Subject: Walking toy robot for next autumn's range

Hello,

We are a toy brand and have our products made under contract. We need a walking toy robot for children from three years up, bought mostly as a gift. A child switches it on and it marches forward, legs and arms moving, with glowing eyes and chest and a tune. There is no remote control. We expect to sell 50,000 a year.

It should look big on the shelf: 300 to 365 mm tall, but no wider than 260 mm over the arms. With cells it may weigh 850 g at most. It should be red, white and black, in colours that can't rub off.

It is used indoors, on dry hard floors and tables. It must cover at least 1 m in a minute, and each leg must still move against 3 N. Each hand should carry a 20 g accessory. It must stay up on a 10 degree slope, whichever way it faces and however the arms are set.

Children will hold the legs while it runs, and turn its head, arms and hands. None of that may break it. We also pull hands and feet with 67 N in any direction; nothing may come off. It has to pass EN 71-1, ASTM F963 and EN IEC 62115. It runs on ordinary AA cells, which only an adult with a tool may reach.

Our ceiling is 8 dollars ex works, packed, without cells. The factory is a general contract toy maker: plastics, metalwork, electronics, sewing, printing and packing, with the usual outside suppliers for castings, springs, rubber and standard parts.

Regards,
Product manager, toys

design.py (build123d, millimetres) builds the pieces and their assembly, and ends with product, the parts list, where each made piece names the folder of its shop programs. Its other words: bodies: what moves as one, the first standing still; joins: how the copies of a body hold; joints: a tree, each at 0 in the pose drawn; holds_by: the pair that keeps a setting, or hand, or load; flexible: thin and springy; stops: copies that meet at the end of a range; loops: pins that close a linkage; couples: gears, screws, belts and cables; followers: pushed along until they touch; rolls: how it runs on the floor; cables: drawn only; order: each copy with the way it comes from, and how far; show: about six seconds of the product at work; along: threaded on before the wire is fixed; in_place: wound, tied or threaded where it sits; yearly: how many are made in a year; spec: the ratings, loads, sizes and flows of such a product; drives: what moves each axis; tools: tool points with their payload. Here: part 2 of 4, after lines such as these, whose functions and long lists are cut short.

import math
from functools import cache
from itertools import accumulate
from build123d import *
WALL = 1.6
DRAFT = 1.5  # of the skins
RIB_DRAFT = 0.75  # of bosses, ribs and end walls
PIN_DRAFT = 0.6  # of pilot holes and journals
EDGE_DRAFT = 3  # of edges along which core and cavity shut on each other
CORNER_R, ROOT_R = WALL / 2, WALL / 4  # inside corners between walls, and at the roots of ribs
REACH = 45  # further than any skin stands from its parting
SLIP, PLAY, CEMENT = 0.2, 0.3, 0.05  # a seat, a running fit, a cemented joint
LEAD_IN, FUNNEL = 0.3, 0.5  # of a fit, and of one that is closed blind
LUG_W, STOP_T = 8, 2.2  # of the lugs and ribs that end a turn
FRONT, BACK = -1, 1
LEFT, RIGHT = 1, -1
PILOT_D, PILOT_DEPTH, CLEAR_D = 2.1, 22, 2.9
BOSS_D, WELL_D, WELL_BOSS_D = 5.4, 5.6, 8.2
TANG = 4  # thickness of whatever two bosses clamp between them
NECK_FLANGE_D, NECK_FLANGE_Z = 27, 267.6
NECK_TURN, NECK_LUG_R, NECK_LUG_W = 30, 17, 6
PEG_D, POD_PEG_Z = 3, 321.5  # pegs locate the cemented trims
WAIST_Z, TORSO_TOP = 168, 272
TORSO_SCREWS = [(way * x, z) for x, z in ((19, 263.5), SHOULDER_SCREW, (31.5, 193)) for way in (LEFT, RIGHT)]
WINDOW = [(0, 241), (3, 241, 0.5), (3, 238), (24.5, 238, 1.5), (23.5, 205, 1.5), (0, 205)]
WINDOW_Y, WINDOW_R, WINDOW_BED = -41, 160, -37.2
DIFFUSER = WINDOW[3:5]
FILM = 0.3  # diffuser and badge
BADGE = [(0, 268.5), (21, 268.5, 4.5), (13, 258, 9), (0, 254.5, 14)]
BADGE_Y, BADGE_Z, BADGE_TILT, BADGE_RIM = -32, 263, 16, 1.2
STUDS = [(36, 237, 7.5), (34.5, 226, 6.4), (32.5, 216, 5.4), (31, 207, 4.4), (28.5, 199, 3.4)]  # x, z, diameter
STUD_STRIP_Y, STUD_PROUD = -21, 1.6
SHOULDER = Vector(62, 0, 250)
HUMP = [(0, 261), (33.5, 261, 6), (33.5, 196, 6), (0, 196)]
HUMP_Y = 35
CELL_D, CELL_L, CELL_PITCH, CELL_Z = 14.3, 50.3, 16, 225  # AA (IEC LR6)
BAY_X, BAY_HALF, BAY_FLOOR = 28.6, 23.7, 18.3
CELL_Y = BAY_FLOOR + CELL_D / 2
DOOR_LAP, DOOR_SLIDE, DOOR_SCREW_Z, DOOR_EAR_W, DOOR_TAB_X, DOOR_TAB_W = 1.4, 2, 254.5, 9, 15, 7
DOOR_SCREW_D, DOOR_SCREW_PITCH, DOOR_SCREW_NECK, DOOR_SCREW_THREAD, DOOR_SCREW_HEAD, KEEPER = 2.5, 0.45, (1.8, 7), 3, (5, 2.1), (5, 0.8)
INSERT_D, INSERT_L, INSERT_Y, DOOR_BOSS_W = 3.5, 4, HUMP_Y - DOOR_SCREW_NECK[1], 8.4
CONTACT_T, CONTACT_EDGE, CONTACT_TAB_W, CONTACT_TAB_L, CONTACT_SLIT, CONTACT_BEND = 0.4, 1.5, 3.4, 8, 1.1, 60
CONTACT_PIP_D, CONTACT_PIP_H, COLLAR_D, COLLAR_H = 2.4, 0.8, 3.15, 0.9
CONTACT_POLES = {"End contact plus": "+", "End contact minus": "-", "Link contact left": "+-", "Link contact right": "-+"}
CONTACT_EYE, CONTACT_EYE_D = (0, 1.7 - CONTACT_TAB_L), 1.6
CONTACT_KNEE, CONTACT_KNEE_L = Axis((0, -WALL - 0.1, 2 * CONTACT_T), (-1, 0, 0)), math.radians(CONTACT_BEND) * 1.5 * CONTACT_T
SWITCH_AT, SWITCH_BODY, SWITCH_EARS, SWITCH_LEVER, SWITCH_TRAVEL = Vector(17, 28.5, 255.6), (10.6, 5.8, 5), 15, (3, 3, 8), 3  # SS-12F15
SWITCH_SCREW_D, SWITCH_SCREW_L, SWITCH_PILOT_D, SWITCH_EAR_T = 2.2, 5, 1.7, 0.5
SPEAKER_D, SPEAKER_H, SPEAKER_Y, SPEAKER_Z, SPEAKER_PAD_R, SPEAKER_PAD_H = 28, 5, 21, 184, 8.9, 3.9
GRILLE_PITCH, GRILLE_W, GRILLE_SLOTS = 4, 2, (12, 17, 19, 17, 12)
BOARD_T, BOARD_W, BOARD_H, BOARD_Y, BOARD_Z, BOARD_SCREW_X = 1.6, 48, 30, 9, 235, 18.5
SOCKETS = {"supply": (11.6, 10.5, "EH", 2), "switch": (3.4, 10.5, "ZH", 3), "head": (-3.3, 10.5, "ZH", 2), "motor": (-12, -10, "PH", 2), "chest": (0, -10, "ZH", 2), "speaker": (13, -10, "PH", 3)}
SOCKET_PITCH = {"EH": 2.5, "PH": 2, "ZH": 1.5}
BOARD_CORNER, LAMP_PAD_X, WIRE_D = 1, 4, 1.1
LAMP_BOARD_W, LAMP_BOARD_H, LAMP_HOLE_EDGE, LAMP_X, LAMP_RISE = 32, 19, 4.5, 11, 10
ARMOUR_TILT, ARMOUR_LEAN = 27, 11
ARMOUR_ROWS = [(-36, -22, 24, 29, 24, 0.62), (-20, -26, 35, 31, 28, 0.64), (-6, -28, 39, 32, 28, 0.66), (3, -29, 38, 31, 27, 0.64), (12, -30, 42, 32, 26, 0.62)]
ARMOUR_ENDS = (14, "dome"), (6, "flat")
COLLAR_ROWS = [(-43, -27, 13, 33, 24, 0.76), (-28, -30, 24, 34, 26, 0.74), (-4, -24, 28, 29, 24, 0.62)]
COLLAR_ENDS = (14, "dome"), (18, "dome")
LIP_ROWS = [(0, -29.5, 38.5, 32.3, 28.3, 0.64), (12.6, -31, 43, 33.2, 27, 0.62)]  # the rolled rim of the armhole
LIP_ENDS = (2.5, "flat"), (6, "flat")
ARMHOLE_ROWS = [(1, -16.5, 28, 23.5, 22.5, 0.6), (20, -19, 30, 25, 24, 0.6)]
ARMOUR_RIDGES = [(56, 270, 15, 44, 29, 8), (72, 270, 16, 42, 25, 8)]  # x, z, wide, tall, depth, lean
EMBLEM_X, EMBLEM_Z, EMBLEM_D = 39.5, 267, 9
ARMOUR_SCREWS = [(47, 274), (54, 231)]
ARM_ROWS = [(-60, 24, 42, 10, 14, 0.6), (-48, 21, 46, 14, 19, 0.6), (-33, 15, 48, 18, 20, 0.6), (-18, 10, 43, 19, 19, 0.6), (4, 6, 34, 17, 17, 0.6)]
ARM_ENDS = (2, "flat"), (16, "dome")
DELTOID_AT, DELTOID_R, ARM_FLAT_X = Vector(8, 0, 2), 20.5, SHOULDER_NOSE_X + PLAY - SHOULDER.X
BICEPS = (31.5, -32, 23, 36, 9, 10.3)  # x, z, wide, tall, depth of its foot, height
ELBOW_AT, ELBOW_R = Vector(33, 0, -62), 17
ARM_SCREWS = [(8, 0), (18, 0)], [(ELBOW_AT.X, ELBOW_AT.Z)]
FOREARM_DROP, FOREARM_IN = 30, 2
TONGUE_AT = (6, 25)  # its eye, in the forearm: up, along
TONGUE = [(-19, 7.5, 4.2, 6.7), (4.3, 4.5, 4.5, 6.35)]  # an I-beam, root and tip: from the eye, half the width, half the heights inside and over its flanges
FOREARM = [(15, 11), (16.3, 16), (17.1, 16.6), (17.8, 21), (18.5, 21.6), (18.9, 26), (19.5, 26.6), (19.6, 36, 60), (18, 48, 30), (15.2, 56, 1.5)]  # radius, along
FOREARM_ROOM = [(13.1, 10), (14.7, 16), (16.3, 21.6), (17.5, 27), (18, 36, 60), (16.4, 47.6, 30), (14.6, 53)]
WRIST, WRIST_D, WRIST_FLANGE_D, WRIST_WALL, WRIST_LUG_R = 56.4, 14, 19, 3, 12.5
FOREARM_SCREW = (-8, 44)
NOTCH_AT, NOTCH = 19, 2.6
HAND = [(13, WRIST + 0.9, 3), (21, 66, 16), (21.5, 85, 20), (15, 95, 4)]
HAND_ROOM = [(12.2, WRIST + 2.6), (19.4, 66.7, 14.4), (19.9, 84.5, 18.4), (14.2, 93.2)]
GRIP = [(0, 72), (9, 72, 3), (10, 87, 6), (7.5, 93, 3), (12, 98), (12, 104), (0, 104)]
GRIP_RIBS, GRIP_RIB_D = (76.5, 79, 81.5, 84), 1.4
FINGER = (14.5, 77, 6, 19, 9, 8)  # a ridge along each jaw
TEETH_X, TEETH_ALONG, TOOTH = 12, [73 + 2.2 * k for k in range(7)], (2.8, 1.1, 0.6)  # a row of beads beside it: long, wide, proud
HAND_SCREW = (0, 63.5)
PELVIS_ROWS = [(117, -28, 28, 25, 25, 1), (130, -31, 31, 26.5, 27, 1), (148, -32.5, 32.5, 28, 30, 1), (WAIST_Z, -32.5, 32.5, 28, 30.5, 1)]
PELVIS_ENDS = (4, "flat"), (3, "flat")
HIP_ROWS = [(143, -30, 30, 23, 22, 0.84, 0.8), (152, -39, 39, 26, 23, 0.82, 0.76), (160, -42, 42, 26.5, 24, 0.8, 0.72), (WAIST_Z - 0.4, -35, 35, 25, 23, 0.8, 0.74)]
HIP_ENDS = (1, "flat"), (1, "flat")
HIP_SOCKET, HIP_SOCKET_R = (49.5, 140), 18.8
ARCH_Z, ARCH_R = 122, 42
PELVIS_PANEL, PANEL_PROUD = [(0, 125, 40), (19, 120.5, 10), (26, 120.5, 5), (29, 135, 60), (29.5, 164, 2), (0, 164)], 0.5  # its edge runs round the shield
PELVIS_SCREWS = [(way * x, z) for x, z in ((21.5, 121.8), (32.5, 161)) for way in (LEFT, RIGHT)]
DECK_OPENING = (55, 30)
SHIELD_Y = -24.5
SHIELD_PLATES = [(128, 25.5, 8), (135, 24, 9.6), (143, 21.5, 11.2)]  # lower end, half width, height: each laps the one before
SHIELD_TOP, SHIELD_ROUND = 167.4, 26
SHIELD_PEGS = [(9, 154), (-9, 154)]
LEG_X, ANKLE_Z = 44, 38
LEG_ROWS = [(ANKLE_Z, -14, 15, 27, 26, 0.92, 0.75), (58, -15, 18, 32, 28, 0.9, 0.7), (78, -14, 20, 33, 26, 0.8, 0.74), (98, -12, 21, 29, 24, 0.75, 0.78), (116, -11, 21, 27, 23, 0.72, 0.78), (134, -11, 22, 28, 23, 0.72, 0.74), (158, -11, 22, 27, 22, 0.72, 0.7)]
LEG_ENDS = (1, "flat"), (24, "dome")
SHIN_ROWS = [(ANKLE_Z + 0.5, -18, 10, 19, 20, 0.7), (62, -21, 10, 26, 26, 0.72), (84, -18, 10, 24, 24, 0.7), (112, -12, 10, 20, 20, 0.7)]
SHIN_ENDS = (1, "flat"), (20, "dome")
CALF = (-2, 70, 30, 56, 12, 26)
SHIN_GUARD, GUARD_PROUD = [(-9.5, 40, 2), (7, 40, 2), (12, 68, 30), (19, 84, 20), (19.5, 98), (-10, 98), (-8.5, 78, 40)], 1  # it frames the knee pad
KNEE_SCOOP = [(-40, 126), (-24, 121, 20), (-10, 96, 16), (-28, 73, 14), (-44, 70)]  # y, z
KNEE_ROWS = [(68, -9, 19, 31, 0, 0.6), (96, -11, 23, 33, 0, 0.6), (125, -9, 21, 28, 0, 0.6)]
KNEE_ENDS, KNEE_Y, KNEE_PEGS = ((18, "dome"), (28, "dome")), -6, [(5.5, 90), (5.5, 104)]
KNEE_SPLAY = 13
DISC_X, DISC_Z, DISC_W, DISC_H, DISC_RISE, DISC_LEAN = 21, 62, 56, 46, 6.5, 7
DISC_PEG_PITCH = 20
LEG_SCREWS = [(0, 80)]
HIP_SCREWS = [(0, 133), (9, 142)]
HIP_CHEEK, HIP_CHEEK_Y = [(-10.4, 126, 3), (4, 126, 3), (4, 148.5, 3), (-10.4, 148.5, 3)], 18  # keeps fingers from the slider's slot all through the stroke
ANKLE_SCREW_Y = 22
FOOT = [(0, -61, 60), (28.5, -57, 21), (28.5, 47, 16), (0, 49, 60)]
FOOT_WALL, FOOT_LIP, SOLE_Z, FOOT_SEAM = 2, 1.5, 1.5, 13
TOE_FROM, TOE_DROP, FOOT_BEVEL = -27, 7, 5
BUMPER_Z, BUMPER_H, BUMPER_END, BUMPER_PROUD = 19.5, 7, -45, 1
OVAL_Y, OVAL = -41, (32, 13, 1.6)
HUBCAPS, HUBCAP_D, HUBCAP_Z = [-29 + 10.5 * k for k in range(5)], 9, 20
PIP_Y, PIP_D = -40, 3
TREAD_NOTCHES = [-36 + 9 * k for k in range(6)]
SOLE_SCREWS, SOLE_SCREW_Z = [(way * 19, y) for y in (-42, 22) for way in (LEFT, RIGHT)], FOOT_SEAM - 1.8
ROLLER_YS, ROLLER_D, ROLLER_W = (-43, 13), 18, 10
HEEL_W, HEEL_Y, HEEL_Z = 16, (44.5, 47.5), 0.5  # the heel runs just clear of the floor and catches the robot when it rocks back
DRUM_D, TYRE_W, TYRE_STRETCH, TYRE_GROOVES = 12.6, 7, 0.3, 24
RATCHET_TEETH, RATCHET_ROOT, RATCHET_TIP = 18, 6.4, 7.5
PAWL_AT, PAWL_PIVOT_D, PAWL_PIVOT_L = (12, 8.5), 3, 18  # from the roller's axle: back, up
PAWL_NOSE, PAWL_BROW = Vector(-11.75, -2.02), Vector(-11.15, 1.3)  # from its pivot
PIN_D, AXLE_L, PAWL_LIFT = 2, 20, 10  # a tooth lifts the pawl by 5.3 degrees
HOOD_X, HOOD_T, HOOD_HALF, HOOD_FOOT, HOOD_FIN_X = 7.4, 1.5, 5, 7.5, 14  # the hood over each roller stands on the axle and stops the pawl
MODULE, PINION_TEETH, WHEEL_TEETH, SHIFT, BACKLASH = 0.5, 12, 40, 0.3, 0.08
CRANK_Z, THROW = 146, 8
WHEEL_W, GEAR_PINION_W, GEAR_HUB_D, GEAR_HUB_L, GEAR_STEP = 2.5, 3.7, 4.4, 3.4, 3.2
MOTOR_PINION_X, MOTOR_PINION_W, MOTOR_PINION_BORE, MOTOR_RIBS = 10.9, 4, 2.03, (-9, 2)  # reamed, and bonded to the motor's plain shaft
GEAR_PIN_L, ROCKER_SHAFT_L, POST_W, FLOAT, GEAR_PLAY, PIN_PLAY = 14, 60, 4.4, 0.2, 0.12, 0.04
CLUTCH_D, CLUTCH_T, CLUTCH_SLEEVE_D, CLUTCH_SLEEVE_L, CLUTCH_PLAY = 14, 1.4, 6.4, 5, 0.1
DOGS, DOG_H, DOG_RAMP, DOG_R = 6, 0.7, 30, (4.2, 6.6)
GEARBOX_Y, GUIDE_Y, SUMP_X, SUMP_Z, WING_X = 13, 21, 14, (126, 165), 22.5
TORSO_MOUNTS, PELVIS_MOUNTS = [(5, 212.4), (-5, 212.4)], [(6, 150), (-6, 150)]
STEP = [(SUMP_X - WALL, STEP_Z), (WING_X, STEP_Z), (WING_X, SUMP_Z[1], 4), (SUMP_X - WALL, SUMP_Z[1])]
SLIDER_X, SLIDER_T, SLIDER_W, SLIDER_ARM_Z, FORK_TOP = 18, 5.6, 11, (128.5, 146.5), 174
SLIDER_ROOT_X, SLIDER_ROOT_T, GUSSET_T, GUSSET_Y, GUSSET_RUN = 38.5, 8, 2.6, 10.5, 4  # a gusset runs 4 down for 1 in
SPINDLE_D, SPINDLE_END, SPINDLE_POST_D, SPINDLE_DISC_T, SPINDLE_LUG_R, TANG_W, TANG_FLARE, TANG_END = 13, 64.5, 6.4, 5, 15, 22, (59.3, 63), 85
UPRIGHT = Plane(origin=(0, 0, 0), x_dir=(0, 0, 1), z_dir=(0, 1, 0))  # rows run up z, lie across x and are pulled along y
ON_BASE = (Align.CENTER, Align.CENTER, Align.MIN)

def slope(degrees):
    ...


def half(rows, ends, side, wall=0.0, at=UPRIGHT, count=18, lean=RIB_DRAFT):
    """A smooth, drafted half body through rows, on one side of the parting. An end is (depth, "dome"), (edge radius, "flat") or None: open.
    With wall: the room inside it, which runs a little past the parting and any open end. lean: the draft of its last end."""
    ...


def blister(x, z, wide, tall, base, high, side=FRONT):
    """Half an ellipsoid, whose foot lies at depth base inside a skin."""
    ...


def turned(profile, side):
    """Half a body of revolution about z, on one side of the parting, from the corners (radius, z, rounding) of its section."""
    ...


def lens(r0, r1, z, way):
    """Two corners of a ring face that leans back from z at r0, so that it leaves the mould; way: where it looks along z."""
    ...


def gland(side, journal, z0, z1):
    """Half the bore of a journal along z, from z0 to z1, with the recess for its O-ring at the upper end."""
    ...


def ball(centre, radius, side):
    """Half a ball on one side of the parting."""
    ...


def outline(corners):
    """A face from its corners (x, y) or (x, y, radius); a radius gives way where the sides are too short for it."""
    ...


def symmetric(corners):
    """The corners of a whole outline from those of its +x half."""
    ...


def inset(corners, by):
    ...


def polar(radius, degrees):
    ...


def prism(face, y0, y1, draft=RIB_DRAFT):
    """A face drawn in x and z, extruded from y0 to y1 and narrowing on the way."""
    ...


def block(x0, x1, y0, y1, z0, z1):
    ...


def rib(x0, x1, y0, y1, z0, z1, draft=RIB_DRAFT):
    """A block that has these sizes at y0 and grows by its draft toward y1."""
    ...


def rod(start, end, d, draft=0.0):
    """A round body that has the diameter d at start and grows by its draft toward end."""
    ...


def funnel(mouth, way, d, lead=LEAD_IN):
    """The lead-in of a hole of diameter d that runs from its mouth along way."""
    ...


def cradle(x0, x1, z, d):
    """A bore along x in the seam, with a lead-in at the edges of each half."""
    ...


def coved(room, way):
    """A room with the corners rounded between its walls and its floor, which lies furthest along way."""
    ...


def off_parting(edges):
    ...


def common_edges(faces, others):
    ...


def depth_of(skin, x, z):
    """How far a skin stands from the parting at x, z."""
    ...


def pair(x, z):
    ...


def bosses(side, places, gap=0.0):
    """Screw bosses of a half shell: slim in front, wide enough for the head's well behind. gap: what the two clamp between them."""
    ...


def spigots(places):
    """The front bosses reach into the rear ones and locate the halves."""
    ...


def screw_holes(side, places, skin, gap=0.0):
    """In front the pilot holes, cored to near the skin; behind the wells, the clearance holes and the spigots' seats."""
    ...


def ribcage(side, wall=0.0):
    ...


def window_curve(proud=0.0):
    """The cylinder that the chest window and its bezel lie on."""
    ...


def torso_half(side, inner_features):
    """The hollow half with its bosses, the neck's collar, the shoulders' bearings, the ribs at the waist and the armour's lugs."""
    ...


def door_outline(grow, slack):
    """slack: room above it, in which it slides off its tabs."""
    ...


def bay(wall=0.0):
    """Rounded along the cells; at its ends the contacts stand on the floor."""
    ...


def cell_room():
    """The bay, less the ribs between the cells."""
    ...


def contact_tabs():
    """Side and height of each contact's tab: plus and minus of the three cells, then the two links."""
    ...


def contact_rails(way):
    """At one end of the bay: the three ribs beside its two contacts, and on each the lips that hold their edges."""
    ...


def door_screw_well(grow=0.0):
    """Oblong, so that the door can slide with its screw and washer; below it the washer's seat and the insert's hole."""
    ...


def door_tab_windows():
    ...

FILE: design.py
def make_torso_back():
    stop = NECK_LUG_R * math.sin(math.radians(NECK_TURN)) + NECK_LUG_W / 2 * math.cos(math.radians(NECK_TURN))
    switch_bosses = [SWITCH_AT + (way * SWITCH_EARS / 2, 0, 0) for way in (LEFT, RIGHT)]
    with BuildPart() as seat:  # the speaker's rim rests on a ring, inside a lip
        add(rod((0, SPEAKER_Y - 1.5, SPEAKER_Z), (0, REACH, SPEAKER_Z), SPEAKER_D + 2.6, RIB_DRAFT) & rib(-REACH, REACH, 0, REACH, SPEAKER_Z - 9, SPEAKER_Z + 9))
        add([rod((0, 0, SPEAKER_Z), (0, SPEAKER_Y, SPEAKER_Z), SPEAKER_D + SLIP), rod((0, 0, SPEAKER_Z), (0, REACH, SPEAKER_Z), SPEAKER_D - 3.6, -RIB_DRAFT)], mode=Mode.SUBTRACT)
    features = [bay(WALL), *seat.solids(), *(rib(-wide / 2, wide / 2, y, REACH, CELL_Z + BAY_HALF + 0.5, top) for wide, y, top in
                                             ((DOOR_BOSS_W - 1, INSERT_Y - INSERT_L - 2, DOOR_SCREW_Z + INSERT_D), (DOOR_BOSS_W, INSERT_Y - 1, TORSO_TOP))),
                *(rod(at, at + (0, 10, 0), 2 * SWITCH_SCREW_D, RIB_DRAFT) for at in switch_bosses),
                *(rod((x, BOARD_Y, z), (x, BAY_FLOOR, z), BOSS_D, RIB_DRAFT) for x, z in pair(BOARD_SCREW_X, BOARD_Z)),
                *(rod((x, GEARBOX_Y, z), (x, BAY_FLOOR, z), WELL_BOSS_D, RIB_DRAFT) for x, z in TORSO_MOUNTS),
                *(rib(way * (stop + 0.08), way * (stop + STOP_T), 9, REACH, NECK_FLANGE_Z - 0.5, TORSO_TOP, PIN_DRAFT) for way in (LEFT, RIGHT))]
    with BuildPart() as torso:
        add(torso_half(BACK, features))
        add([cell_room(), prism(door_outline(SLIP, DOOR_SLIDE), HUMP_Y - WALL, REACH, 0), *door_tab_windows()], mode=Mode.SUBTRACT)
        add([rail & bay(WALL / 2) for way in (LEFT, RIGHT) for rail in contact_rails(way)])
        add([block(way * BAY_X, way * (BAY_X - CONTACT_SLIT), BAY_FLOOR - 3, BAY_FLOOR + 0.5, z - CONTACT_TAB_W / 2 - 0.1, z + CONTACT_TAB_W / 2 + 0.1) for way, z in contact_tabs()], mode=Mode.SUBTRACT)
        with BuildSketch(Plane.XZ.offset(-SPEAKER_Y)):
            for k, length in enumerate(GRILLE_SLOTS):
                with Locations(((k - 2) * GRILLE_PITCH, SPEAKER_Z)):
                    SlotOverall(length, GRILLE_W, rotation=90)
        extrude(amount=-15, taper=-RIB_DRAFT, mode=Mode.SUBTRACT)
        with Locations(SWITCH_AT + (0, 5, 0)):
            Box(SWITCH_LEVER[0] + SWITCH_TRAVEL + 1, 10, SWITCH_LEVER[1] + 1, mode=Mode.SUBTRACT)
        add([*screw_holes(BACK, TORSO_SCREWS, None), *mount_holes(TORSO_MOUNTS, GEARBOX_Y, BAY_FLOOR + 0.5), door_screw_well(),
             *(rod(at, at + (0, SWITCH_SCREW_L + 0.3, 0), SWITCH_PILOT_D, -PIN_DRAFT) for at in switch_bosses),
             *(rod((x, BOARD_Y, z), (x, BAY_FLOOR - WALL, z), PILOT_D, -PIN_DRAFT) for x, z in pair(BOARD_SCREW_X, BOARD_Z))], mode=Mode.SUBTRACT)
    return torso.part


def mount_holes(places, face, top):
    """Wells for the screws that draw the gearbox against the bosses' face."""
    return [hole for x, z in places for hole in (rod((x, face - 1, z), (x, face + 2, z), CLEAR_D), rod((x, face + WALL, z), (x, top, z), WELL_D, RIB_DRAFT))]


def make_chest_window():
    with BuildPart() as window:
        add(prism(inset(symmetric(WINDOW), -0.1), WINDOW_BED - FILM, -REACH, RIB_DRAFT))
        add(window_curve(0.2), mode=Mode.INTERSECT)
    return window.part


def make_diffuser():
    """Flat, its y is z on the robot."""
    with BuildPart() as film:
        with BuildSketch():
            add(outline(symmetric(DIFFUSER)))
        extrude(amount=FILM)
    return film.part


def make_badge():
    with BuildPart() as label:
        with BuildSketch():
            with Locations((0, -BADGE_Z)):
                add(inset(symmetric(BADGE), BADGE_RIM - 0.4))
        extrude(amount=FILM)
    return label.part


@cache
def make_stud_strip_left():
    """Five domed studs on a bar that lies inside the chest."""
    with BuildPart() as strip:
        with BuildSketch(Plane.XZ.offset(-STUD_STRIP_Y)):
            for (x, z, d), (x2, z2, _) in zip(STUDS, STUDS[1:]):
                SlotCenterPoint(((x + x2) / 2, (z + z2) / 2), (x, z), 3)
        extrude(amount=WALL)
        for x, z, d in STUDS:
            rim = -depth_of(ribcage(FRONT), x, z) - STUD_PROUD + 0.3 * d
            add(stud(x, z, d, rim))
            if d > 4:
                add(rod((x, STUD_STRIP_Y, z), (x, rim, z), d - 2.3, -PIN_DRAFT), mode=Mode.SUBTRACT)
    return strip.part


def stud(x, z, d, rim):
    length, r = STUD_STRIP_Y - rim, (d + SLIP) / 2
    with BuildPart() as dome:
        with BuildSketch(Plane.XZ):
            with BuildLine():
                Polyline((0, length + 0.4 * d), (0, 0), (r, 0), (r - length * slope(RIB_DRAFT), length))
                TangentArc((0, length + 0.4 * d), (r - length * slope(RIB_DRAFT), length), tangent=(1, 0))
            make_face()
        revolve(axis=Axis.Z)
    return Plane(origin=(x, STUD_STRIP_Y, z), x_dir=(1, 0, 0), z_dir=(0, -1, 0)) * dome.solid()


def make_battery_door():
    low = CELL_Z - BAY_HALF - DOOR_LAP
    with BuildPart() as door:
        add(prism(door_outline(0, 0), HUMP_Y - WALL, HUMP_Y, 0))
        for x in (DOOR_TAB_X, -DOOR_TAB_X):  # tabs hook under the back's wall
            add([block(x - DOOR_TAB_W / 2, x + DOOR_TAB_W / 2, HUMP_Y - 2 * WALL, HUMP_Y - WALL - 0.1, low - DOOR_SLIDE, low + 1.5),
                 block(x - DOOR_TAB_W / 2, x + DOOR_TAB_W / 2, HUMP_Y - 2 * WALL, HUMP_Y - WALL, low, low + 1.5)])
        add(rod((0, HUMP_Y - 3, DOOR_SCREW_Z), (0, HUMP_Y + 1, DOOR_SCREW_Z), DOOR_SCREW_D + SLIP), mode=Mode.SUBTRACT)
    return door.part


def contact_corners(cells):
    wide, tall, tab = cells * CELL_PITCH / 2 - CONTACT_EDGE, HUMP_Y - WALL - SLIP - BAY_FLOOR, CONTACT_TAB_W / 2
    return symmetric([(wide, tall, 1), (wide, 0, 1), (tab, 0, 0.2), (tab, -CONTACT_TAB_L, 0.8)])


def contact_poles(poles):
    """Each pole, "+" or "-", with its place on the plate."""
    return [(pole, ((k - (len(poles) - 1) / 2) * CELL_PITCH, CELL_Y - BAY_FLOOR)) for k, pole in enumerate(poles)]


def bent_over(shape):
    """What lies on a contact's flat tab, once that is bent over."""
    return shape.translate((0, CONTACT_KNEE_L, 0)).rotate(CONTACT_KNEE, CONTACT_BEND)


def contact_plate(poles, bent=True):
    """Flat in x and y, its forms toward the cells at +z, its tab toward -y."""
    with BuildPart() as plate:
        with BuildSketch():
            add(outline(contact_corners(len(poles))))
            with Locations(CONTACT_EYE):
                Circle(CONTACT_EYE_D / 2, mode=Mode.SUBTRACT)
        extrude(amount=CONTACT_T)
        for pole, at in contact_poles(poles):
            if pole == "+":
                with Locations((*at, CONTACT_T)):
                    Cone(CONTACT_PIP_D / 2 + CONTACT_PIP_H, CONTACT_PIP_D / 2, CONTACT_PIP_H, align=ON_BASE)
                with Locations(at):
                    Cone(CONTACT_PIP_D / 2 + CONTACT_PIP_H, CONTACT_PIP_D / 2, CONTACT_PIP_H, align=ON_BASE, mode=Mode.SUBTRACT)
            else:
                with Locations(at):
                    Cylinder((COLLAR_D + CONTACT_T) / 2, CONTACT_T + COLLAR_H, align=ON_BASE)
                    Cylinder(COLLAR_D / 2, CONTACT_T + COLLAR_H, align=ON_BASE, mode=Mode.SUBTRACT)
        if bent:
            tab = plate.solid().split(Plane.XZ.offset(CONTACT_KNEE_L - CONTACT_KNEE.position.Y))
            split(bisect_by=Plane.XZ.offset(-CONTACT_KNEE.position.Y), keep=Keep.BOTTOM)
            revolve(plate.faces().sort_by(Axis.Y)[0], CONTACT_KNEE, CONTACT_BEND)
            add(bent_over(tab))
    return plate.part


def make_end_contact_plus():
    return contact_plate(CONTACT_POLES["End contact plus"])


def make_end_contact_minus():
    return contact_plate(CONTACT_POLES["End contact minus"])


def make_link_contact_left():
    return contact_plate(CONTACT_POLES["Link contact left"])


def make_link_contact_right():
    return contact_plate(CONTACT_POLES["Link contact right"])


def bare_board(wide, tall, middle, holes):
    with BuildPart() as board:
        with BuildSketch():
            with Locations((0, middle)):
                RectangleRounded(wide, tall, BOARD_CORNER)
            with Locations(*holes):
                Circle(CLEAR_D / 2, mode=Mode.SUBTRACT)
        extrude(amount=BOARD_T)
    return board.part


def socket_pad(name, pole):
    """The first (pole 1) or the last way (pole -1) of a socket on the main board."""
    x, y, series, ways = SOCKETS[name]
    return x + pole * (ways - 1) * SOCKET_PITCH[series] / 2, y


def make_main_board():
    return bare_board(BOARD_W, BOARD_H, 0, pair(BOARD_SCREW_X, 0))


def make_lamp_board():
    """From its screw."""
    return bare_board(LAMP_BOARD_W, LAMP_BOARD_H, LAMP_BOARD_H / 2 - LAMP_HOLE_EDGE, [(0, 0)])


# ---------------------------------------------------------------- Shoulder armour

ARMOUR_AXIS = Plane(origin=SHOULDER, x_dir=(1, 0, -slope(ARMOUR_TILT)), z_dir=(0, -1, 0))


def armour_lobe(rows, ends, side, wall=0.0, lean=RIB_DRAFT):
    """The armour's plane looks forward, so front and back change places in it."""
    return half([(*r[:3], r[4], r[3], r[5]) for r in rows], ends, -side, wall, ARMOUR_AXIS, lean=lean)


@cache
def armour_skin(side, wall=0.0):
    with BuildPart() as skin:
        add(armour_lobe(ARMOUR_ROWS, ARMOUR_ENDS, side, wall, ARMOUR_LEAN))
        add(armour_lobe(COLLAR_ROWS, COLLAR_ENDS, side, wall))
        add(armour_lobe(LIP_ROWS, LIP_ENDS, side, wall, ARMOUR_LEAN))
        add([Pos(x, 0, z) * Rot(0, lean, 0) * blister(0, 0, wide - 2.4 * wall, tall - 2.4 * wall, -0.3 * bool(wall), deep - wall, side) for x, z, wide, tall, deep, lean in ARMOUR_RIDGES])
    return skin.part


def armhole(side, grow=0.01):
    return armour_lobe(ARMHOLE_ROWS, (None, None), side, -grow)


def armour_seat(side):
    with BuildPart() as seat:
        add(ribcage(side, -PLAY))
        if side == BACK:  # clear of the hump
            add(prism(inset(symmetric(HUMP), -1.7), 6, HUMP_Y, EDGE_DRAFT))
    return seat.part


@cache
def armour_half(side):
    with BuildPart() as room:
        add(armour_skin(side, WALL))
        add(bosses(side, ARMOUR_SCREWS, TANG), mode=Mode.SUBTRACT)
    with BuildPart() as armour:
        add(armour_skin(side))
        if side == FRONT:  # a ring in relief
            at, normal = min(armour_skin(FRONT).find_intersection_points(Axis((EMBLEM_X, 0, EMBLEM_Z), (0, 1, 0))), key=lambda hit: hit[0].Y)
            add(Solid.make_torus(EMBLEM_D / 2 - 0.6, 1.3, Plane(origin=at - normal * 1, z_dir=normal)))
        add(room, mode=Mode.SUBTRACT)
        add([armhole(side), armour_seat(side)], mode=Mode.SUBTRACT)
        add(screw_holes(side, ARMOUR_SCREWS, armour_skin(side), TANG), mode=Mode.SUBTRACT)
    return armour.part


def make_armour_front_left():
    return armour_half(FRONT)


def make_armour_back_left():
    return armour_half(BACK)


# ---------------------------------------------------------------- Arms

FOREARM_WAY = Vector(-math.sin(math.radians(FOREARM_IN)), -math.cos(math.radians(FOREARM_IN)), -slope(FOREARM_DROP)).normalized()
FOREARM_ACROSS = Vector(-math.cos(math.radians(FOREARM_IN)), math.sin(math.radians(FOREARM_IN)), 0)
FOREARM_FRAME = Plane(origin=ELBOW_AT, x_dir=FOREARM_ACROSS.cross(FOREARM_WAY), z_dir=FOREARM_WAY)  # x up, y toward the body, z toward the hand
TONGUE_EYE = FOREARM_FRAME.from_local_coords((TONGUE_AT[0], 0, TONGUE_AT[1]))
TONGUE_FRAME = Plane(origin=TONGUE_EYE, x_dir=(FOREARM_WAY.X, FOREARM_WAY.Y, 0), z_dir=FOREARM_ACROSS)


@cache
def arm_skin(side, wall=0.0):
    """With wall: the room inside."""
    with BuildPart() as skin:
        add(half(ARM_ROWS, ARM_ENDS, side, wall))
        add([ball(at - (0, side * 0.5 * bool(wall), 0), r - wall + 0.2 * bool(wall), side) for at, r in ((DELTOID_AT, DELTOID_R), (ELBOW_AT, ELBOW_R))])
        fillet(off_parting(skin.edges(Select.NEW)), CORNER_R + wall)
        if side == FRONT:
            x, z, wide, tall, foot, high = BICEPS
            add(blister(x, z, wide - 2 * wall, tall - 2 * wall, foot, high - wall))
        add(rib(-REACH, ARM_FLAT_X + wall, -side, side * REACH, -REACH, REACH), mode=Mode.SUBTRACT)
    return skin.part


def spindle_bore():
    return cradle(ARM_FLAT_X - 1, ARM_FLAT_X + 2 * WALL, 0, SPINDLE_D + 0.1)


def tongue_eye(d):
    return rod(TONGUE_EYE + (TANG, 0, 0), TONGUE_EYE - (TANG, 0, 0), d, RIB_DRAFT)


def tongue():
    """The beam that the forearm is screwed to: its bosses clamp the web between the flanges."""
    with BuildPart() as beam:
        for along, wide, inside, over in TONGUE:
            with BuildSketch(Plane(origin=TONGUE_FRAME.from_local_coords((along, 0, 0)), x_dir=TONGUE_FRAME.z_dir, z_dir=TONGUE_FRAME.x_dir)):
                add(outline(symmetric([(wide, over), (wide, inside + 0.1), (TANG / 2, inside), (TANG / 2, -inside), (wide, -inside - 0.1), (wide, -over)])))
        loft(ruled=True)
        add([ball(ELBOW_AT, ELBOW_R - WALL / 2, FRONT), tongue_eye(CLEAR_D + PLAY)], mode=Mode.SUBTRACT)
    return beam.part


def upper_arm_half(side):
    at_shoulder, at_elbow = ARM_SCREWS
    ribs = [rib(x - 0.8, x + 0.8, side * TANG / 2, side * REACH, -TANG_W / 2, TANG_W / 2) for x, _ in at_shoulder]  # bear on the spindle's tang
    if side == FRONT:  # back the tongue's web and its upper flange
        flange = TONGUE_EYE.Z + TONGUE[0][2]
        ribs += [rib(ELBOW_AT.X - 1, ELBOW_AT.X + 1, 1, -REACH, ELBOW_AT.Z - ELBOW_R, ELBOW_AT.Z), rib(ELBOW_AT.X - ELBOW_R, ELBOW_AT.X + ELBOW_R, 1, -REACH, flange + 0.5, flange + 0.5 + WALL)]
    with BuildPart() as room:
        add(coved(arm_skin(side, WALL), (-1, 0, 0)))
        add([*bosses(side, at_shoulder, TANG), *bosses(side, at_elbow), *ribs], mode=Mode.SUBTRACT)
        roots = room.edges(Select.NEW).filter_by(lambda edge: side * edge.center().Y > TANG)
    with BuildPart() as arm:
        add(arm_skin(side))
        add([*(pocket.fillet(ROOT_R, [edge for edge in pocket.edges() if edge in roots]) for pocket in room.solids()), spindle_bore()], mode=Mode.SUBTRACT)
        if side == FRONT:
            add([*spigots(at_elbow), tongue()])
        add(screw_holes(side, at_shoulder, arm_skin(side), TANG) + screw_holes(side, at_elbow, arm_skin(side)), mode=Mode.SUBTRACT)
    return arm.part


@cache
def make_upper_arm_front_left():
    return upper_arm_half(FRONT)


@cache
def make_upper_arm_back_left():
    return upper_arm_half(BACK)


def forearm_skin(side, wall=0.0):
    """A banded barrel along z from the elbow's centre. With wall: the room inside."""
    corners, end = (FOREARM_ROOM, WRIST - WRIST_WALL) if wall else (FOREARM, WRIST)
    return turned([(0, corners[0][1] - 0.3), *corners, (WRIST_D / 2, end), (0, end)], side)


def wrist_bore(side):
    return gland(side, WRIST_D, WRIST - 6, WRIST)


def forearm_notch():
    return block(12, 22, -NOTCH / 2, NOTCH / 2, NOTCH_AT - NOTCH / 2, NOTCH_AT + NOTCH / 2)


def forearm_half(side):
    flange = WRIST - WRIST_WALL - SLIP
    with BuildPart() as room:
        add(forearm_skin(side, WALL))
        stop = rib(-LUG_W / 2 - STOP_T, -LUG_W / 2 - 0.06, side * (WRIST_FLANGE_D / 2 - 0.4), side * REACH, flange - 2.5, WRIST, PIN_DRAFT)  # ends the wrist's turn
        add([*bosses(side, [TONGUE_AT], TANG), *bosses(side, [FOREARM_SCREW]), stop], mode=Mode.SUBTRACT)
    with BuildPart() as forearm:
        add(forearm_skin(side))
        add([*room.solids(), wrist_bore(side), forearm_notch()], mode=Mode.SUBTRACT)
        Sphere(ELBOW_R + 0.1, mode=Mode.SUBTRACT)
        if side == FRONT:
            add(spigots([FOREARM_SCREW]))
        add(screw_holes(side, [TONGUE_AT], forearm_skin(side), TANG) + screw_holes(side, [FOREARM_SCREW], forearm_skin(side)), mode=Mode.SUBTRACT)
    return forearm.part


@cache
def make_forearm_outer_left():
    return forearm_half(FRONT)


@cache
def make_forearm_inner_left():
    return forearm_half(BACK)


def hand_skin(side, wall=0.0):
    """A round claw along the forearm's axis, on a flanged stem. With wall: the room inside."""
    stem, flange = WRIST_D / 2 - wall, WRIST - WRIST_WALL - SLIP
    if wall:
        corners = [(0, flange - 3), (stem, flange - 3), (stem, WRIST + 2), *HAND_ROOM, (0, HAND_ROOM[-1][1] + 1.5)]
    else:
        corners = [(0, flange - WALL), *lens(stem - WALL, WRIST_FLANGE_D / 2, flange - WALL, -1), *lens(stem, WRIST_FLANGE_D / 2, flange, 1)[::-1], (stem, WRIST + PLAY), *HAND, (0, HAND[-1][1] + 1.5)]
    with BuildPart() as skin:
        add(turned(corners, side))
        add(prism(inset(symmetric(GRIP), -wall - 0.3), side * 25, -side), mode=Mode.SUBTRACT)
        if wall:
            fillet(off_parting(skin.edges(Select.NEW)), ROOT_R)
    return skin.part


def hand_half(side):
    with BuildPart() as room:
        add(hand_skin(side, WALL))
        add(bosses(side, [HAND_SCREW]), mode=Mode.SUBTRACT)
    with BuildPart() as teeth:
        with BuildSketch(Plane.XZ):
            with Locations(*[at for along in TEETH_ALONG for at in pair(TEETH_X, along)]):
                SlotOverall(TOOTH[0] + 0.4, TOOTH[1] + 0.4)
        extrude(amount=-side * 22, taper=PIN_DRAFT)
        add(turned([(WRIST_D, HAND[0][1]), *((r + TOOTH[2], *rest) for r, *rest in HAND), (WRIST_D, HAND[-1][1])], side), mode=Mode.INTERSECT)
    with BuildPart() as hand:
        add([hand_skin(side), *teeth.solids()])
        add([rod((x, side * 17, z), (x, 0, z), GRIP_RIB_D, RIB_DRAFT) for along in GRIP_RIBS for x, z in pair(GRIP[1][0] + (along - GRIP[1][1]) / 15 + 0.2, along)])  # ribs in the grip
        add([blister(way * FINGER[0], *FINGER[1:], side) for way in (LEFT, RIGHT)])
        add(room, mode=Mode.SUBTRACT)
        if side == FRONT:
            flange = WRIST - WRIST_WALL - SLIP
            add([*spigots([HAND_SCREW]), rib(-LUG_W / 2, LUG_W / 2, -WRIST_LUG_R, 1.6 - WRIST_FLANGE_D / 2, flange - WALL + 0.25, flange - 0.25)])  # stop lug
        add(screw_holes(side, [HAND_SCREW], hand_skin(side)), mode=Mode.SUBTRACT)
    return hand.part


def make_hand_top():
    return hand_half(FRONT)


def make_hand_bottom():
    return hand_half(BACK)


# ---------------------------------------------------------------- Pelvis


@cache
def pelvis_body(side, wall=0.0):
    return half(PELVIS_ROWS, PELVIS_ENDS, side, wall, count=24)


def shield_bed(wall):
    """The recess that the shield lies in, open at the top."""
    foot = Pos(0, wall + CEMENT, 0) * shield_plate(0).faces().filter_by(Plane.XZ)[0]
    grown = 1 + (wall + SLIP) / SHIELD_PLATES[0][1]
    bed = Solid.make_loft([Pos(0, -ahead, 0) * scale(foot, by, about=foot.center(), mode=Mode.PRIVATE).wire() for ahead, by in ((0, grown), (8, grown + 0.02))], ruled=True)
    wide = SHIELD_PLATES[0][1] + wall + 2 * SLIP
    return bed + rib(-wide, wide, SHIELD_Y + wall, -REACH, SHIELD_TOP - 3, WAIST_Z + 2)


@cache
def pelvis_skin(side, wall=0.0):
    """The trunks with their flare over the hips and the arch between the legs. With wall: the room inside."""
    with BuildPart() as skin:
        add(half(HIP_ROWS, HIP_ENDS, side, wall, count=10))
        add([rod((x, -side, z), (x, side * REACH, z), 2 * (HIP_SOCKET_R + wall), RIB_DRAFT) for x, z in pair(*HIP_SOCKET)], mode=Mode.SUBTRACT)
        add(pelvis_body(side, wall))
        if side == FRONT:
            if not wall:
                add(pelvis_body(side, -PANEL_PROUD) & prism(outline(symmetric(PELVIS_PANEL)), -10, -REACH, DRAFT))
            add(shield_bed(wall), mode=Mode.SUBTRACT)
        add(rod((0, -side, ARCH_Z - ARCH_R), (0, side * REACH, ARCH_Z - ARCH_R), 2 * (ARCH_R + wall), RIB_DRAFT), mode=Mode.SUBTRACT)
        if wall == WALL:
            fillet(off_parting(skin.edges(Select.NEW)), CORNER_R)
    return skin.part

def pelvis_seam_holes(side):
    """The deck's opening, and the slots in which the sliders' arms run."""
    wide, deep = (size / 2 for size in DECK_OPENING)
    return [rib(-wide, wide, side * deep, -side, WAIST_Z - 4, WAIST_Z + 3, EDGE_DRAFT),
            *(rib(way * 27, way * 36, side * (THROW + SLIDER_ROOT_T / 2 + 0.6), -side, SLIDER_ARM_Z[0] - 0.6, SLIDER_ARM_Z[1] + 0.6, EDGE_DRAFT) for way in (LEFT, RIGHT))]


def pelvis_half(side, inner_features):
    with BuildPart() as room:
        add(pelvis_skin(side, WALL))
        add(inner_features, mode=Mode.SUBTRACT)
        if side == BACK:
            fillet(room.edges(Select.NEW), ROOT_R)
        add(bosses(side, PELVIS_SCREWS), mode=Mode.SUBTRACT)
    with BuildPart() as shell:
        add(pelvis_skin(side))
        add(room, mode=Mode.SUBTRACT)
        add(pelvis_seam_holes(side), mode=Mode.SUBTRACT)
    return shell.part


def step_windows():
    """Behind the shield, the gearbox's steps reach through its bed."""
    return [prism(inset([(way * x, *rest) for x, *rest in STEP], -SLIP), WALL - GUIDE_Y, SHIELD_Y - WALL) for way in (LEFT, RIGHT)]


def make_pelvis_front():
    with BuildPart() as pelvis:
        add(pelvis_half(FRONT, [rib(x - 2, x + 2, 1, -REACH, PELVIS_ROWS[0][0], z) for x, z in PELVIS_SCREWS[:2]]))
        add(spigots(PELVIS_SCREWS))
        add([*screw_holes(FRONT, PELVIS_SCREWS, pelvis_skin(FRONT)), *(rod((x, -20, z), (x, -30, z), PEG_D + 2 * CEMENT) for x, z in SHIELD_PEGS), *step_windows()], mode=Mode.SUBTRACT)
    return pelvis.part


def make_pelvis_back():
    with BuildPart() as pelvis:
        add(pelvis_half(BACK, [rod((x, GUIDE_Y, z), (x, REACH, z), WELL_BOSS_D, RIB_DRAFT) for x, z in PELVIS_MOUNTS]))
        add(screw_holes(BACK, PELVIS_SCREWS, None) + mount_holes(PELVIS_MOUNTS, GUIDE_Y, REACH), mode=Mode.SUBTRACT)
    return pelvis.part


def shield_plate(k, wall=0.0):
    low, wide, high = SHIELD_PLATES[k]
    rows = [(z, -wide, wide, high - sag, 0, 0.72) for z, sag in ((low - 1, 0), (150, 0), (SHIELD_TOP - 0.3 * k, 2.5 + 1.6 * k))]
    return half(rows, ((SHIELD_ROUND - 4 * k, "dome"), (1, "flat")), FRONT, wall, Plane(origin=(0, SHIELD_Y - CEMENT, 0), x_dir=UPRIGHT.x_dir, z_dir=UPRIGHT.z_dir), 14)


def make_pelvis_shield():
    with BuildPart() as shield:
        for k in range(len(SHIELD_PLATES)):
            add(shield_plate(k))
        add(shield_plate(0, WALL), mode=Mode.SUBTRACT)
        add([rod((x, SHIELD_Y + WALL, z), (x, 0.8 - depth_of(shield_plate(0), x, z), z), PEG_D - 0.05, PIN_DRAFT) for x, z in SHIELD_PEGS])
    return shield.part


# ---------------------------------------------------------------- Legs

DISC_FRAME = Plane(origin=(DISC_X, 0, DISC_Z), x_dir=(0, 1, 0), z_dir=(1, 0, -slope(DISC_LEAN)))


def knee_scoop(wall=0.0):
    """The hollow in the leg's front that the knee pad lies in."""
    with BuildPart() as scoop:
        with BuildSketch(Plane.YZ):
            add(inset(KNEE_SCOOP, -wall))
        extrude(amount=30, both=True)
    return scoop.solid().rotate(Axis((KNEE_PEGS[0][0], -20, 0), (0, 0, 1)), KNEE_SPLAY)


def disc_seat(side, wall=0.0):
    """The oval stump on the leg's outer side that carries the disc."""
    rows = [(x, shrink - DISC_H / 2, DISC_H / 2 - shrink, DISC_W / 2 - shrink, DISC_W / 2 - shrink, 0.55) for x, shrink in ((-18, 4), (0, 0.5))]
    return half(rows, ((1, "flat"), (1, "flat")), -side, wall, Plane(origin=DISC_FRAME.origin, x_dir=DISC_FRAME.z_dir, z_dir=(0, -1, 0)), 4)


def leg_lobe(rows, ends, side, wall, count):
    """Thigh or shin, with the knee's hollow in front. The room inside it is rounded there and at the ankle."""
    body = half(rows, ends, side, wall, count=count)
    with BuildPart() as lobe:
        add(coved(body, (0, 0, -1)) if wall == WALL else body)
        if side == FRONT:
            add(knee_scoop(wall), mode=Mode.SUBTRACT)
            if wall == WALL:
                fillet(lobe.edges(Select.NEW), CORNER_R)
    return lobe.part


@cache
def leg_skin(side, wall=0.0):
    """Thigh and shin, with the swell on the inner side, the calf, the disc's seat and the hip's cheek. With wall: the room inside."""
    with BuildPart() as skin:
        add(leg_lobe(LEG_ROWS, LEG_ENDS, side, wall, 22))
        add(leg_lobe(SHIN_ROWS, SHIN_ENDS, side, wall, 14))
        add(coved(disc_seat(side, wall), (1, 0, 0)) if wall == WALL else disc_seat(side, wall))
        add(prism(inset(HIP_CHEEK, wall), -side * 0.5 * bool(wall), side * (HIP_CHEEK_Y - wall)))
        if side == BACK:
            x, z, wide, tall, foot, high = CALF
            add(blister(x, z, wide - 2 * wall, tall - 2 * wall, foot, high - wall, BACK))
        elif not wall:
            add((half(LEG_ROWS, LEG_ENDS, side, -GUARD_PROUD, count=22) & prism(outline(SHIN_GUARD), -10, -REACH, DRAFT)) - knee_scoop())
    return skin.part


def leg_seam_holes(side):
    """For the slider's arm and the disc's pegs."""
    return [block(-14, -5, -side, side * (SLIDER_ROOT_T / 2 + 0.1), SLIDER_ARM_Z[0] - SLIP, SLIDER_ARM_Z[1] + SLIP),
            *(DISC_FRAME * rod((0, y, -4), (0, y, 2), PEG_D + 2 * CEMENT) for y in (DISC_PEG_PITCH / 2, -DISC_PEG_PITCH / 2))]


def leg_half(side):
    with BuildPart() as room:
        add(leg_skin(side, WALL))
        ankle = rib(-BOSS_D / 2, BOSS_D / 2, side * (ANKLE_SCREW_Y - BOSS_D / 2), side * REACH, ANKLE_Z, ANKLE_Z + 8.5)  # takes a screw from inside the foot
        add([*bosses(side, LEG_SCREWS), *bosses(side, HIP_SCREWS, TANG), ankle], mode=Mode.SUBTRACT)
    with BuildPart() as leg:
        add(leg_skin(side))
        add(room, mode=Mode.SUBTRACT)
        add(leg_seam_holes(side), mode=Mode.SUBTRACT)
        if side == FRONT:
            add(spigots(LEG_SCREWS))
            add([rod((x, -5, z), (x, -REACH, z), PEG_D + 2 * CEMENT) for x, z in KNEE_PEGS], mode=Mode.SUBTRACT)
        add([*screw_holes(side, LEG_SCREWS, leg_skin(side)), *screw_holes(side, HIP_SCREWS, leg_skin(side), TANG),
             rod((0, side * ANKLE_SCREW_Y, ANKLE_Z), (0, side * ANKLE_SCREW_Y, ANKLE_Z + 7), PILOT_D, -PIN_DRAFT)], mode=Mode.SUBTRACT)
    return leg.part


@cache
def make_leg_front_left():
    return leg_half(FRONT)


@cache
def make_leg_back_left():
    return leg_half(BACK)


def knee_dome(wall=0.0):
    return half(KNEE_ROWS, KNEE_ENDS, FRONT, wall, Plane(origin=(0, KNEE_Y, 0), x_dir=UPRIGHT.x_dir, z_dir=UPRIGHT.z_dir), 14)


@cache
def make_knee_pad_left():
    with BuildPart() as pad:
        add(knee_dome())
        add(knee_scoop(-CEMENT), mode=Mode.INTERSECT)
        add(knee_dome(WALL), mode=Mode.SUBTRACT)
        add([rod((x, 3 - depth_of(leg_skin(FRONT), x, z), z), (x, 0.9 - depth_of(knee_dome(), x, z), z), PEG_D - 0.1, PIN_DRAFT) for x, z in KNEE_PEGS])
    return pad.part


def disc_dome(wall=0.0):
    """Along z from the seat, its long way along x. With wall: the room inside."""
    with BuildPart() as dome:
        Sphere(1, arc_size1=0, align=ON_BASE)
        scale(by=(DISC_W / 2 - wall * 1.5, DISC_H / 2 - wall * 1.5, DISC_RISE - wall), about=(0, 0, 0))
    return dome.solid()


def make_calf_disc():
    with BuildPart() as disc:
        add(disc_dome())
        add(disc_dome(WALL), mode=Mode.SUBTRACT)
        add([rod((0, y, -2.5), (0, y, DISC_RISE - 1.6), PEG_D - 0.05, PIN_DRAFT) for y in (DISC_PEG_PITCH / 2, -DISC_PEG_PITCH / 2)])
    return disc.part


# ---------------------------------------------------------------- Feet

UP = Rot(90, 0, 0)  # stands up what is drawn along y
TOE = Plane(origin=(0, TOE_FROM, ANKLE_Z), x_dir=(1, 0, 0), z_dir=(0, -slope(TOE_DROP), 1))


def upright_rib(x0, x1, y0, y1, z0, z1):
    """A block that has these sizes at z0 and grows by its draft toward z1."""
    return UP * rib(x0, x1, z0, z1, -y0, -y1)


def foot_body(wall=0.0):
    """The upper before its details. With wall: the room inside."""
    with BuildPart() as body:
        with BuildSketch(Plane.XY.offset(FOOT_SEAM - bool(wall))):
            add(inset(symmetric(FOOT), wall))
        extrude(amount=ANKLE_Z - FOOT_SEAM, taper=DRAFT)
        with BuildSketch(Plane.YZ):
            top = ANKLE_Z - wall - 0.01
            add(outline([(-70, 0), (50, 0), (50, top), (TOE_FROM, top, 40), (-70, top - (70 + TOE_FROM) * slope(TOE_DROP))]))
        extrude(amount=REACH, both=True, mode=Mode.INTERSECT)
        sides = body.faces().filter_by(lambda f: abs(f.normal_at().Z) < 0.5)
        crown = [e for f in body.faces().filter_by(lambda f: f.normal_at().Z > 0.5) for e in f.edges() if any(e in s.edges() for s in sides)]
        chamfer(crown, FOOT_BEVEL - wall / 2)
        if wall == FOOT_WALL:
            bevel = body.faces().filter_by(lambda f: 0.5 < f.normal_at().Z < 0.9)
            fillet(common_edges(bevel, body.faces() - bevel), FOOT_WALL / 2)
    return body.part


def hood(y):
    """Two finned cheeks whose notches bear on a roller's axle and whose tails hold the pawl's pivot down, and the cross wall that ends the pawl's lift."""
    def hanging(x0, x1, y0, y1, z):
        return UP * rib(x0, x1, z, ANKLE_Z, -y - y0, -y - y1, PIN_DRAFT)

    axle_z, seat, outer = ROLLER_D / 2, PIN_D / 2 + 0.05, HOOD_X + HOOD_T
    brow = Vector(*PAWL_AT) + PAWL_BROW.rotate(Axis.Z, -PAWL_LIFT)
    with BuildPart() as walls:
        add(hanging(-HOOD_X - 0.5, HOOD_X + 0.5, brow.X - 0.65, brow.X + 0.65, axle_z + brow.Y))
        for way in (LEFT, RIGHT):
            tail = hanging(way * HOOD_X, way * outer, 0, PAWL_AT[0] + 3, HOOD_FOOT).split(Plane.XY.offset(axle_z + PAWL_AT[1] + PAWL_PIVOT_D / 2 + 0.15))
            add([hanging(way * HOOD_X, way * outer, -HOOD_HALF, HOOD_HALF, HOOD_FOOT), tail])
            add([hanging(way * (outer - 0.5), way * HOOD_FIN_X, end * HOOD_HALF, end * (HOOD_HALF - 1.2), HOOD_FOOT).split(Plane.XY.offset(axle_z)) for end in (FRONT, BACK)])
        fillet(walls.edges().filter_by(Axis.Z, tolerance=2).filter_by(lambda edge: edge.is_interior), CORNER_R)
        with BuildSketch(Plane.YZ):
            with Locations((y, axle_z)):
                Circle(seat)
                add(outline(symmetric([(seat, 0), (seat + FUNNEL, HOOD_FOOT - axle_z)])))
        extrude(amount=outer + 0.3, both=True, mode=Mode.SUBTRACT)
    return walls.part


def make_foot_upper():
    with BuildPart() as room:
        add(foot_body(FOOT_WALL))
        add([hood(y) for y in ROLLER_YS], mode=Mode.SUBTRACT)
        ceiling = room.faces().filter_by_position(Axis.Z, ANKLE_Z - 2 * FOOT_BEVEL, ANKLE_Z).filter_by(lambda f: f.normal_at().Z > 0.9)
        fillet(common_edges(ceiling, room.faces().filter_by(lambda f: abs(f.normal_at().Z) < 0.1)), FOOT_WALL / 4)  # the hoods' roots
        add([rod((x, y, FOOT_SEAM), (x, y, REACH), BOSS_D, RIB_DRAFT) for x, y in SOLE_SCREWS], mode=Mode.SUBTRACT)
        with BuildSketch(Plane.XY.offset(FOOT_SEAM - 1)):  # rebate for the sole's lip
            add(inset(symmetric(FOOT), FOOT_WALL / 2))
            add(inset(symmetric(FOOT), FOOT_WALL + 1), mode=Mode.SUBTRACT)
        extrude(amount=1 + FOOT_LIP + SLIP)
    with BuildPart() as bumper:
        with BuildSketch(Plane.XY.offset(FOOT_SEAM)):
            add(inset(symmetric(FOOT), -BUMPER_PROUD))
        extrude(amount=15, taper=DRAFT)
        with BuildSketch(Plane.YZ):
            with Locations((BUMPER_END - 20, BUMPER_Z)):
                SlotOverall(40, BUMPER_H + 0.6)
        extrude(amount=32, both=True, taper=RIB_DRAFT, mode=Mode.INTERSECT)
    with BuildPart() as foot:
        add([foot_body(), bumper.part])
        add(TOE * Pos(0, OVAL_Y - TOE_FROM, -0.4) * Rot(-90, 0, 0) * blister(0, 0, OVAL[0], OVAL[1], 0, OVAL[2] + 0.4))
        with BuildSketch(Plane.YZ):  # five wheels and a pip in relief on each side
            with Locations(*[(y, HUBCAP_Z) for y in HUBCAPS]):
                Circle(HUBCAP_D / 2)
                Circle(HUBCAP_D / 2 - 1.4, mode=Mode.SUBTRACT)
                Circle(HUBCAP_D / 2 - 3)
            with Locations((PIP_Y, BUMPER_Z)):
                Circle(PIP_D / 2)
        extrude(amount=FOOT[1][0] + 0.5, both=True)
        add([rod((0, way * ANKLE_SCREW_Y, ANKLE_Z - 1), (0, way * ANKLE_SCREW_Y, ANKLE_Z + 0.25), BOSS_D) for way in (FRONT, BACK)])
        add(room, mode=Mode.SUBTRACT)
        for y in ROLLER_YS:  # the hoods reach down into the sole
            add(hood(y).split(Plane.XY.offset(FOOT_SEAM), Keep.BOTTOM))
        add([*(rod((x, y, FOOT_SEAM), (x, y, FOOT_SEAM + 19), PILOT_D, -PIN_DRAFT) for x, y in SOLE_SCREWS),
             *(rod((0, way * ANKLE_SCREW_Y, ANKLE_Z - 4), (0, way * ANKLE_SCREW_Y, REACH), CLEAR_D) for way in (FRONT, BACK))], mode=Mode.SUBTRACT)
    return foot.part


def sole_body(wall=0.0):
    with BuildPart() as body:
        with BuildSketch(Plane.XY.offset(FOOT_SEAM + 2 * bool(wall))):
            add(inset(symmetric(FOOT), wall))
        extrude(amount=SOLE_Z + wall - FOOT_SEAM - 2 * bool(wall), taper=DRAFT)
        fillet(body.edges().group_by(Axis.Z)[0], 4 - wall)
    return body.part


def make_sole():
    cheek, axle_z = ROLLER_W / 2 + PLAY, ROLLER_D / 2
    with BuildPart() as sole:
        add(upright_rib(-HEEL_W / 2, HEEL_W / 2, *HEEL_Y, HEEL_Z, axle_z))
        fillet(sole.edges().group_by(Axis.Z)[0], CORNER_R)
        add(sole_body())
        with BuildSketch(Plane.XY.offset(FOOT_SEAM)):
            add(inset(symmetric(FOOT), FOOT_WALL / 2 + 0.1))
        extrude(amount=FOOT_LIP)
        add(sole_body(FOOT_WALL + 0.1), mode=Mode.SUBTRACT)
        add([rod((way * (FOOT[1][0] + 0.3), y, FOOT_SEAM - 2), (way * (FOOT[1][0] + 0.1), y, 0), 2, DRAFT) for y in TREAD_NOTCHES for way in (LEFT, RIGHT)], mode=Mode.SUBTRACT)
        add([rod((x, y, FOOT_SEAM), (x, y, SOLE_Z + 1), WELL_BOSS_D, RIB_DRAFT) for x, y in SOLE_SCREWS])
        for y in ROLLER_YS:
            add(block(-cheek, cheek, y - 8, y + 8, 0, SOLE_Z + 3), mode=Mode.SUBTRACT)
            for way in (LEFT, RIGHT):
                add([upright_rib(way * (cheek + 0.2), way * (cheek + 1.6), y - 4, y + 4, axle_z + 3, SOLE_Z + 1),
                     upright_rib(way * (cheek + 0.2), way * (cheek + 1.6), y + PAWL_AT[0] - 4, y + PAWL_AT[0] + 4, axle_z + PAWL_AT[1] + 2.5, SOLE_Z + 1),
                     upright_rib(way * (AXLE_L / 2 + PLAY), way * (AXLE_L / 2 + WALL), y - 2.5, y + 2.5, axle_z + 1.5, SOLE_Z + 1)])
            for (back, up), d in (((0, 0), PIN_D + 0.1), (PAWL_AT, PAWL_PIVOT_D + SLIP)):  # open seats for the axle and the pawl
                with BuildSketch(Plane.YZ):
                    with Locations((y + back, axle_z + up + 3)):
                        SlotCenterToCenter(6, d, rotation=90)
                extrude(amount=cheek + 3, both=True, mode=Mode.SUBTRACT)
        add([hole for x, y in SOLE_SCREWS for hole in (rod((x, y, SOLE_SCREW_Z), (x, y, 0), WELL_D, RIB_DRAFT), rod((x, y, 0), (x, y, FOOT_SEAM + 1), CLEAR_D))], mode=Mode.SUBTRACT)
    return sole.part


def make_roller():
    """Along z, from its middle: a drum for the tyre and a ratchet."""
    step = TYRE_W - ROLLER_W / 2
    with BuildPart() as roller:
        with BuildSketch(Plane.XY.offset(step)):
            Polygon(*[polar(r, 90 + 360 * k / RATCHET_TEETH) for k in range(RATCHET_TEETH) for r in (RATCHET_ROOT, RATCHET_TIP)], align=None)
        extrude(amount=ROLLER_W - TYRE_W)
        add(rod((0, 0, step), (0, 0, -ROLLER_W / 2), DRUM_D, -PIN_DRAFT))
        chamfer(roller.edges().group_by(Axis.Z)[0], FUNNEL)
        with BuildSketch(Plane.XY.offset(-ROLLER_W / 2)):
            Circle(DRUM_D / 2 - 1.8)
            Circle(GEAR_HUB_D / 2, mode=Mode.SUBTRACT)
        extrude(amount=ROLLER_W - 2, taper=RIB_DRAFT, mode=Mode.SUBTRACT)
        add([rod((0, 0, ROLLER_W / 2 - 1), (0, 0, way * ROLLER_W), PIN_D + SLIP, PIN_DRAFT) for way in (1, -1)], mode=Mode.SUBTRACT)
        add([funnel((0, 0, way * ROLLER_W / 2), (0, 0, -way), PIN_D + SLIP + 0.1) for way in (1, -1)], mode=Mode.SUBTRACT)
    return roller.part


def make_tyre():
    """Serrated."""
    with BuildPart() as tyre:
        with BuildSketch():
            Circle(ROLLER_D / 2)
            Circle(DRUM_D / 2 - TYRE_STRETCH, mode=Mode.SUBTRACT)
            with PolarLocations(ROLLER_D / 2, TYRE_GROOVES, 180 / TYRE_GROOVES):
                Circle(0.4, mode=Mode.SUBTRACT)
        extrude(amount=TYRE_W - SLIP)
        add([funnel((0, 0, z), (0, 0, way), DRUM_D - 2 * TYRE_STRETCH, FUNNEL) for z, way in ((0, 1), (TYRE_W - SLIP, -1))], mode=Mode.SUBTRACT)
    return tyre.part


def make_pawl():
    """Along z, from the middle of its pivot."""
    face, end = ROLLER_W / 2 - 2.6, PAWL_PIVOT_L / 2
    with BuildPart() as pawl:
        with BuildSketch(Plane.XY.offset(face)):
            Polygon(PAWL_NOSE, PAWL_NOSE + (2.5, 1.1), (0, -1.4), (0, 2.2), PAWL_BROW, PAWL_NOSE + (0, 1.4), align=None)
            Circle(2.4)
        extrude(amount=2.6)
        add([rod((0, 0, face), (0, 0, -ROLLER_W / 2), 4, -PIN_DRAFT), rod((0, 0, face), (0, 0, end), PAWL_PIVOT_D), rod((0, 0, face), (0, 0, -end), PAWL_PIVOT_D)])
    return pawl.part




def toothed(teeth, shift, turn=0.0):
    """The outline of an involute gear of 20 degrees, with a tooth at the angle turn."""
    pressure, pitch = math.radians(20), MODULE * teeth / 2
    base, tip, root = pitch * math.cos(pressure), pitch + MODULE * (1 + shift), pitch - MODULE * (1.25 - shift)
    thick = (math.pi / 2 + 2 * shift * math.tan(pressure) - BACKLASH / MODULE / 2) / teeth + math.tan(pressure) - pressure
    flank = [(r, math.degrees(thick - math.tan(roll) + roll)) for r in (root, base, (2 * base + tip) / 3, tip) for roll in [math.acos(min(base / r, 1))]]
    edges = []
    for k in range(teeth):
        at = turn + 360 * k / teeth
        up, down = ([polar(r, at + way * angle) for r, angle in flank] for way in (-1, 1))
        edges += [Edge.make_line(*up[:2]), Edge.make_three_point_arc(*up[1:]), Edge.make_line(up[3], down[3]), Edge.make_three_point_arc(*down[:0:-1]), Edge.make_line(down[1], down[0]),
                  Edge.make_line(down[0], polar(root, at + 360 / teeth - flank[0][1]))]
    return Face(Wire(edges))


def wheel_outline():
    return toothed(WHEEL_TEETH, -SHIFT, 180 / WHEEL_TEETH)


def make_motor_pinion():
    with BuildPart() as pinion:
        with BuildSketch():
            add(toothed(PINION_TEETH, SHIFT))
            Circle(MOTOR_PINION_BORE / 2, mode=Mode.SUBTRACT)
        extrude(amount=MOTOR_PINION_W)
        add(funnel((0, 0, 0), (0, 0, 1), MOTOR_PINION_BORE), mode=Mode.SUBTRACT)
    return pinion.part


def make_compound_gear():
    with BuildPart() as gear:
        extrude(wheel_outline(), WHEEL_W)
        extrude(toothed(PINION_TEETH, SHIFT), -GEAR_PINION_W)
        with BuildSketch(Plane.XY.offset(WHEEL_W)):  # the web is thinner than the rim
            Circle(CLUTCH_D / 2 + 0.6)
        extrude(amount=-0.8, mode=Mode.SUBTRACT)
        add(rod((0, 0, WHEEL_W + GEAR_HUB_L), (0, 0, 1), GEAR_HUB_D - 0.1, PIN_DRAFT))
        Cylinder((PIN_D + GEAR_PLAY) / 2, 4 * GEAR_HUB_L, mode=Mode.SUBTRACT)
        add(funnel((0, 0, WHEEL_W + GEAR_HUB_L), (0, 0, -1), PIN_D + GEAR_PLAY), mode=Mode.SUBTRACT)
    return gear.part


def dogs(inner, outer):
    """The clutch's teeth: ridges with shallow ramps that hang from z = 0."""
    foot = 0.2 + DOG_H / slope(DOG_RAMP)
    with BuildPart() as dog:
        with BuildSketch(Plane.YZ.offset(inner)):
            Polygon((-foot, 0), (-0.2, -DOG_H), (0.2, -DOG_H), (foot, 0), align=None)
        extrude(amount=outer - inner)
    return [dog.part.rotate(Axis.Z, 360 * k / DOGS) for k in range(DOGS)]
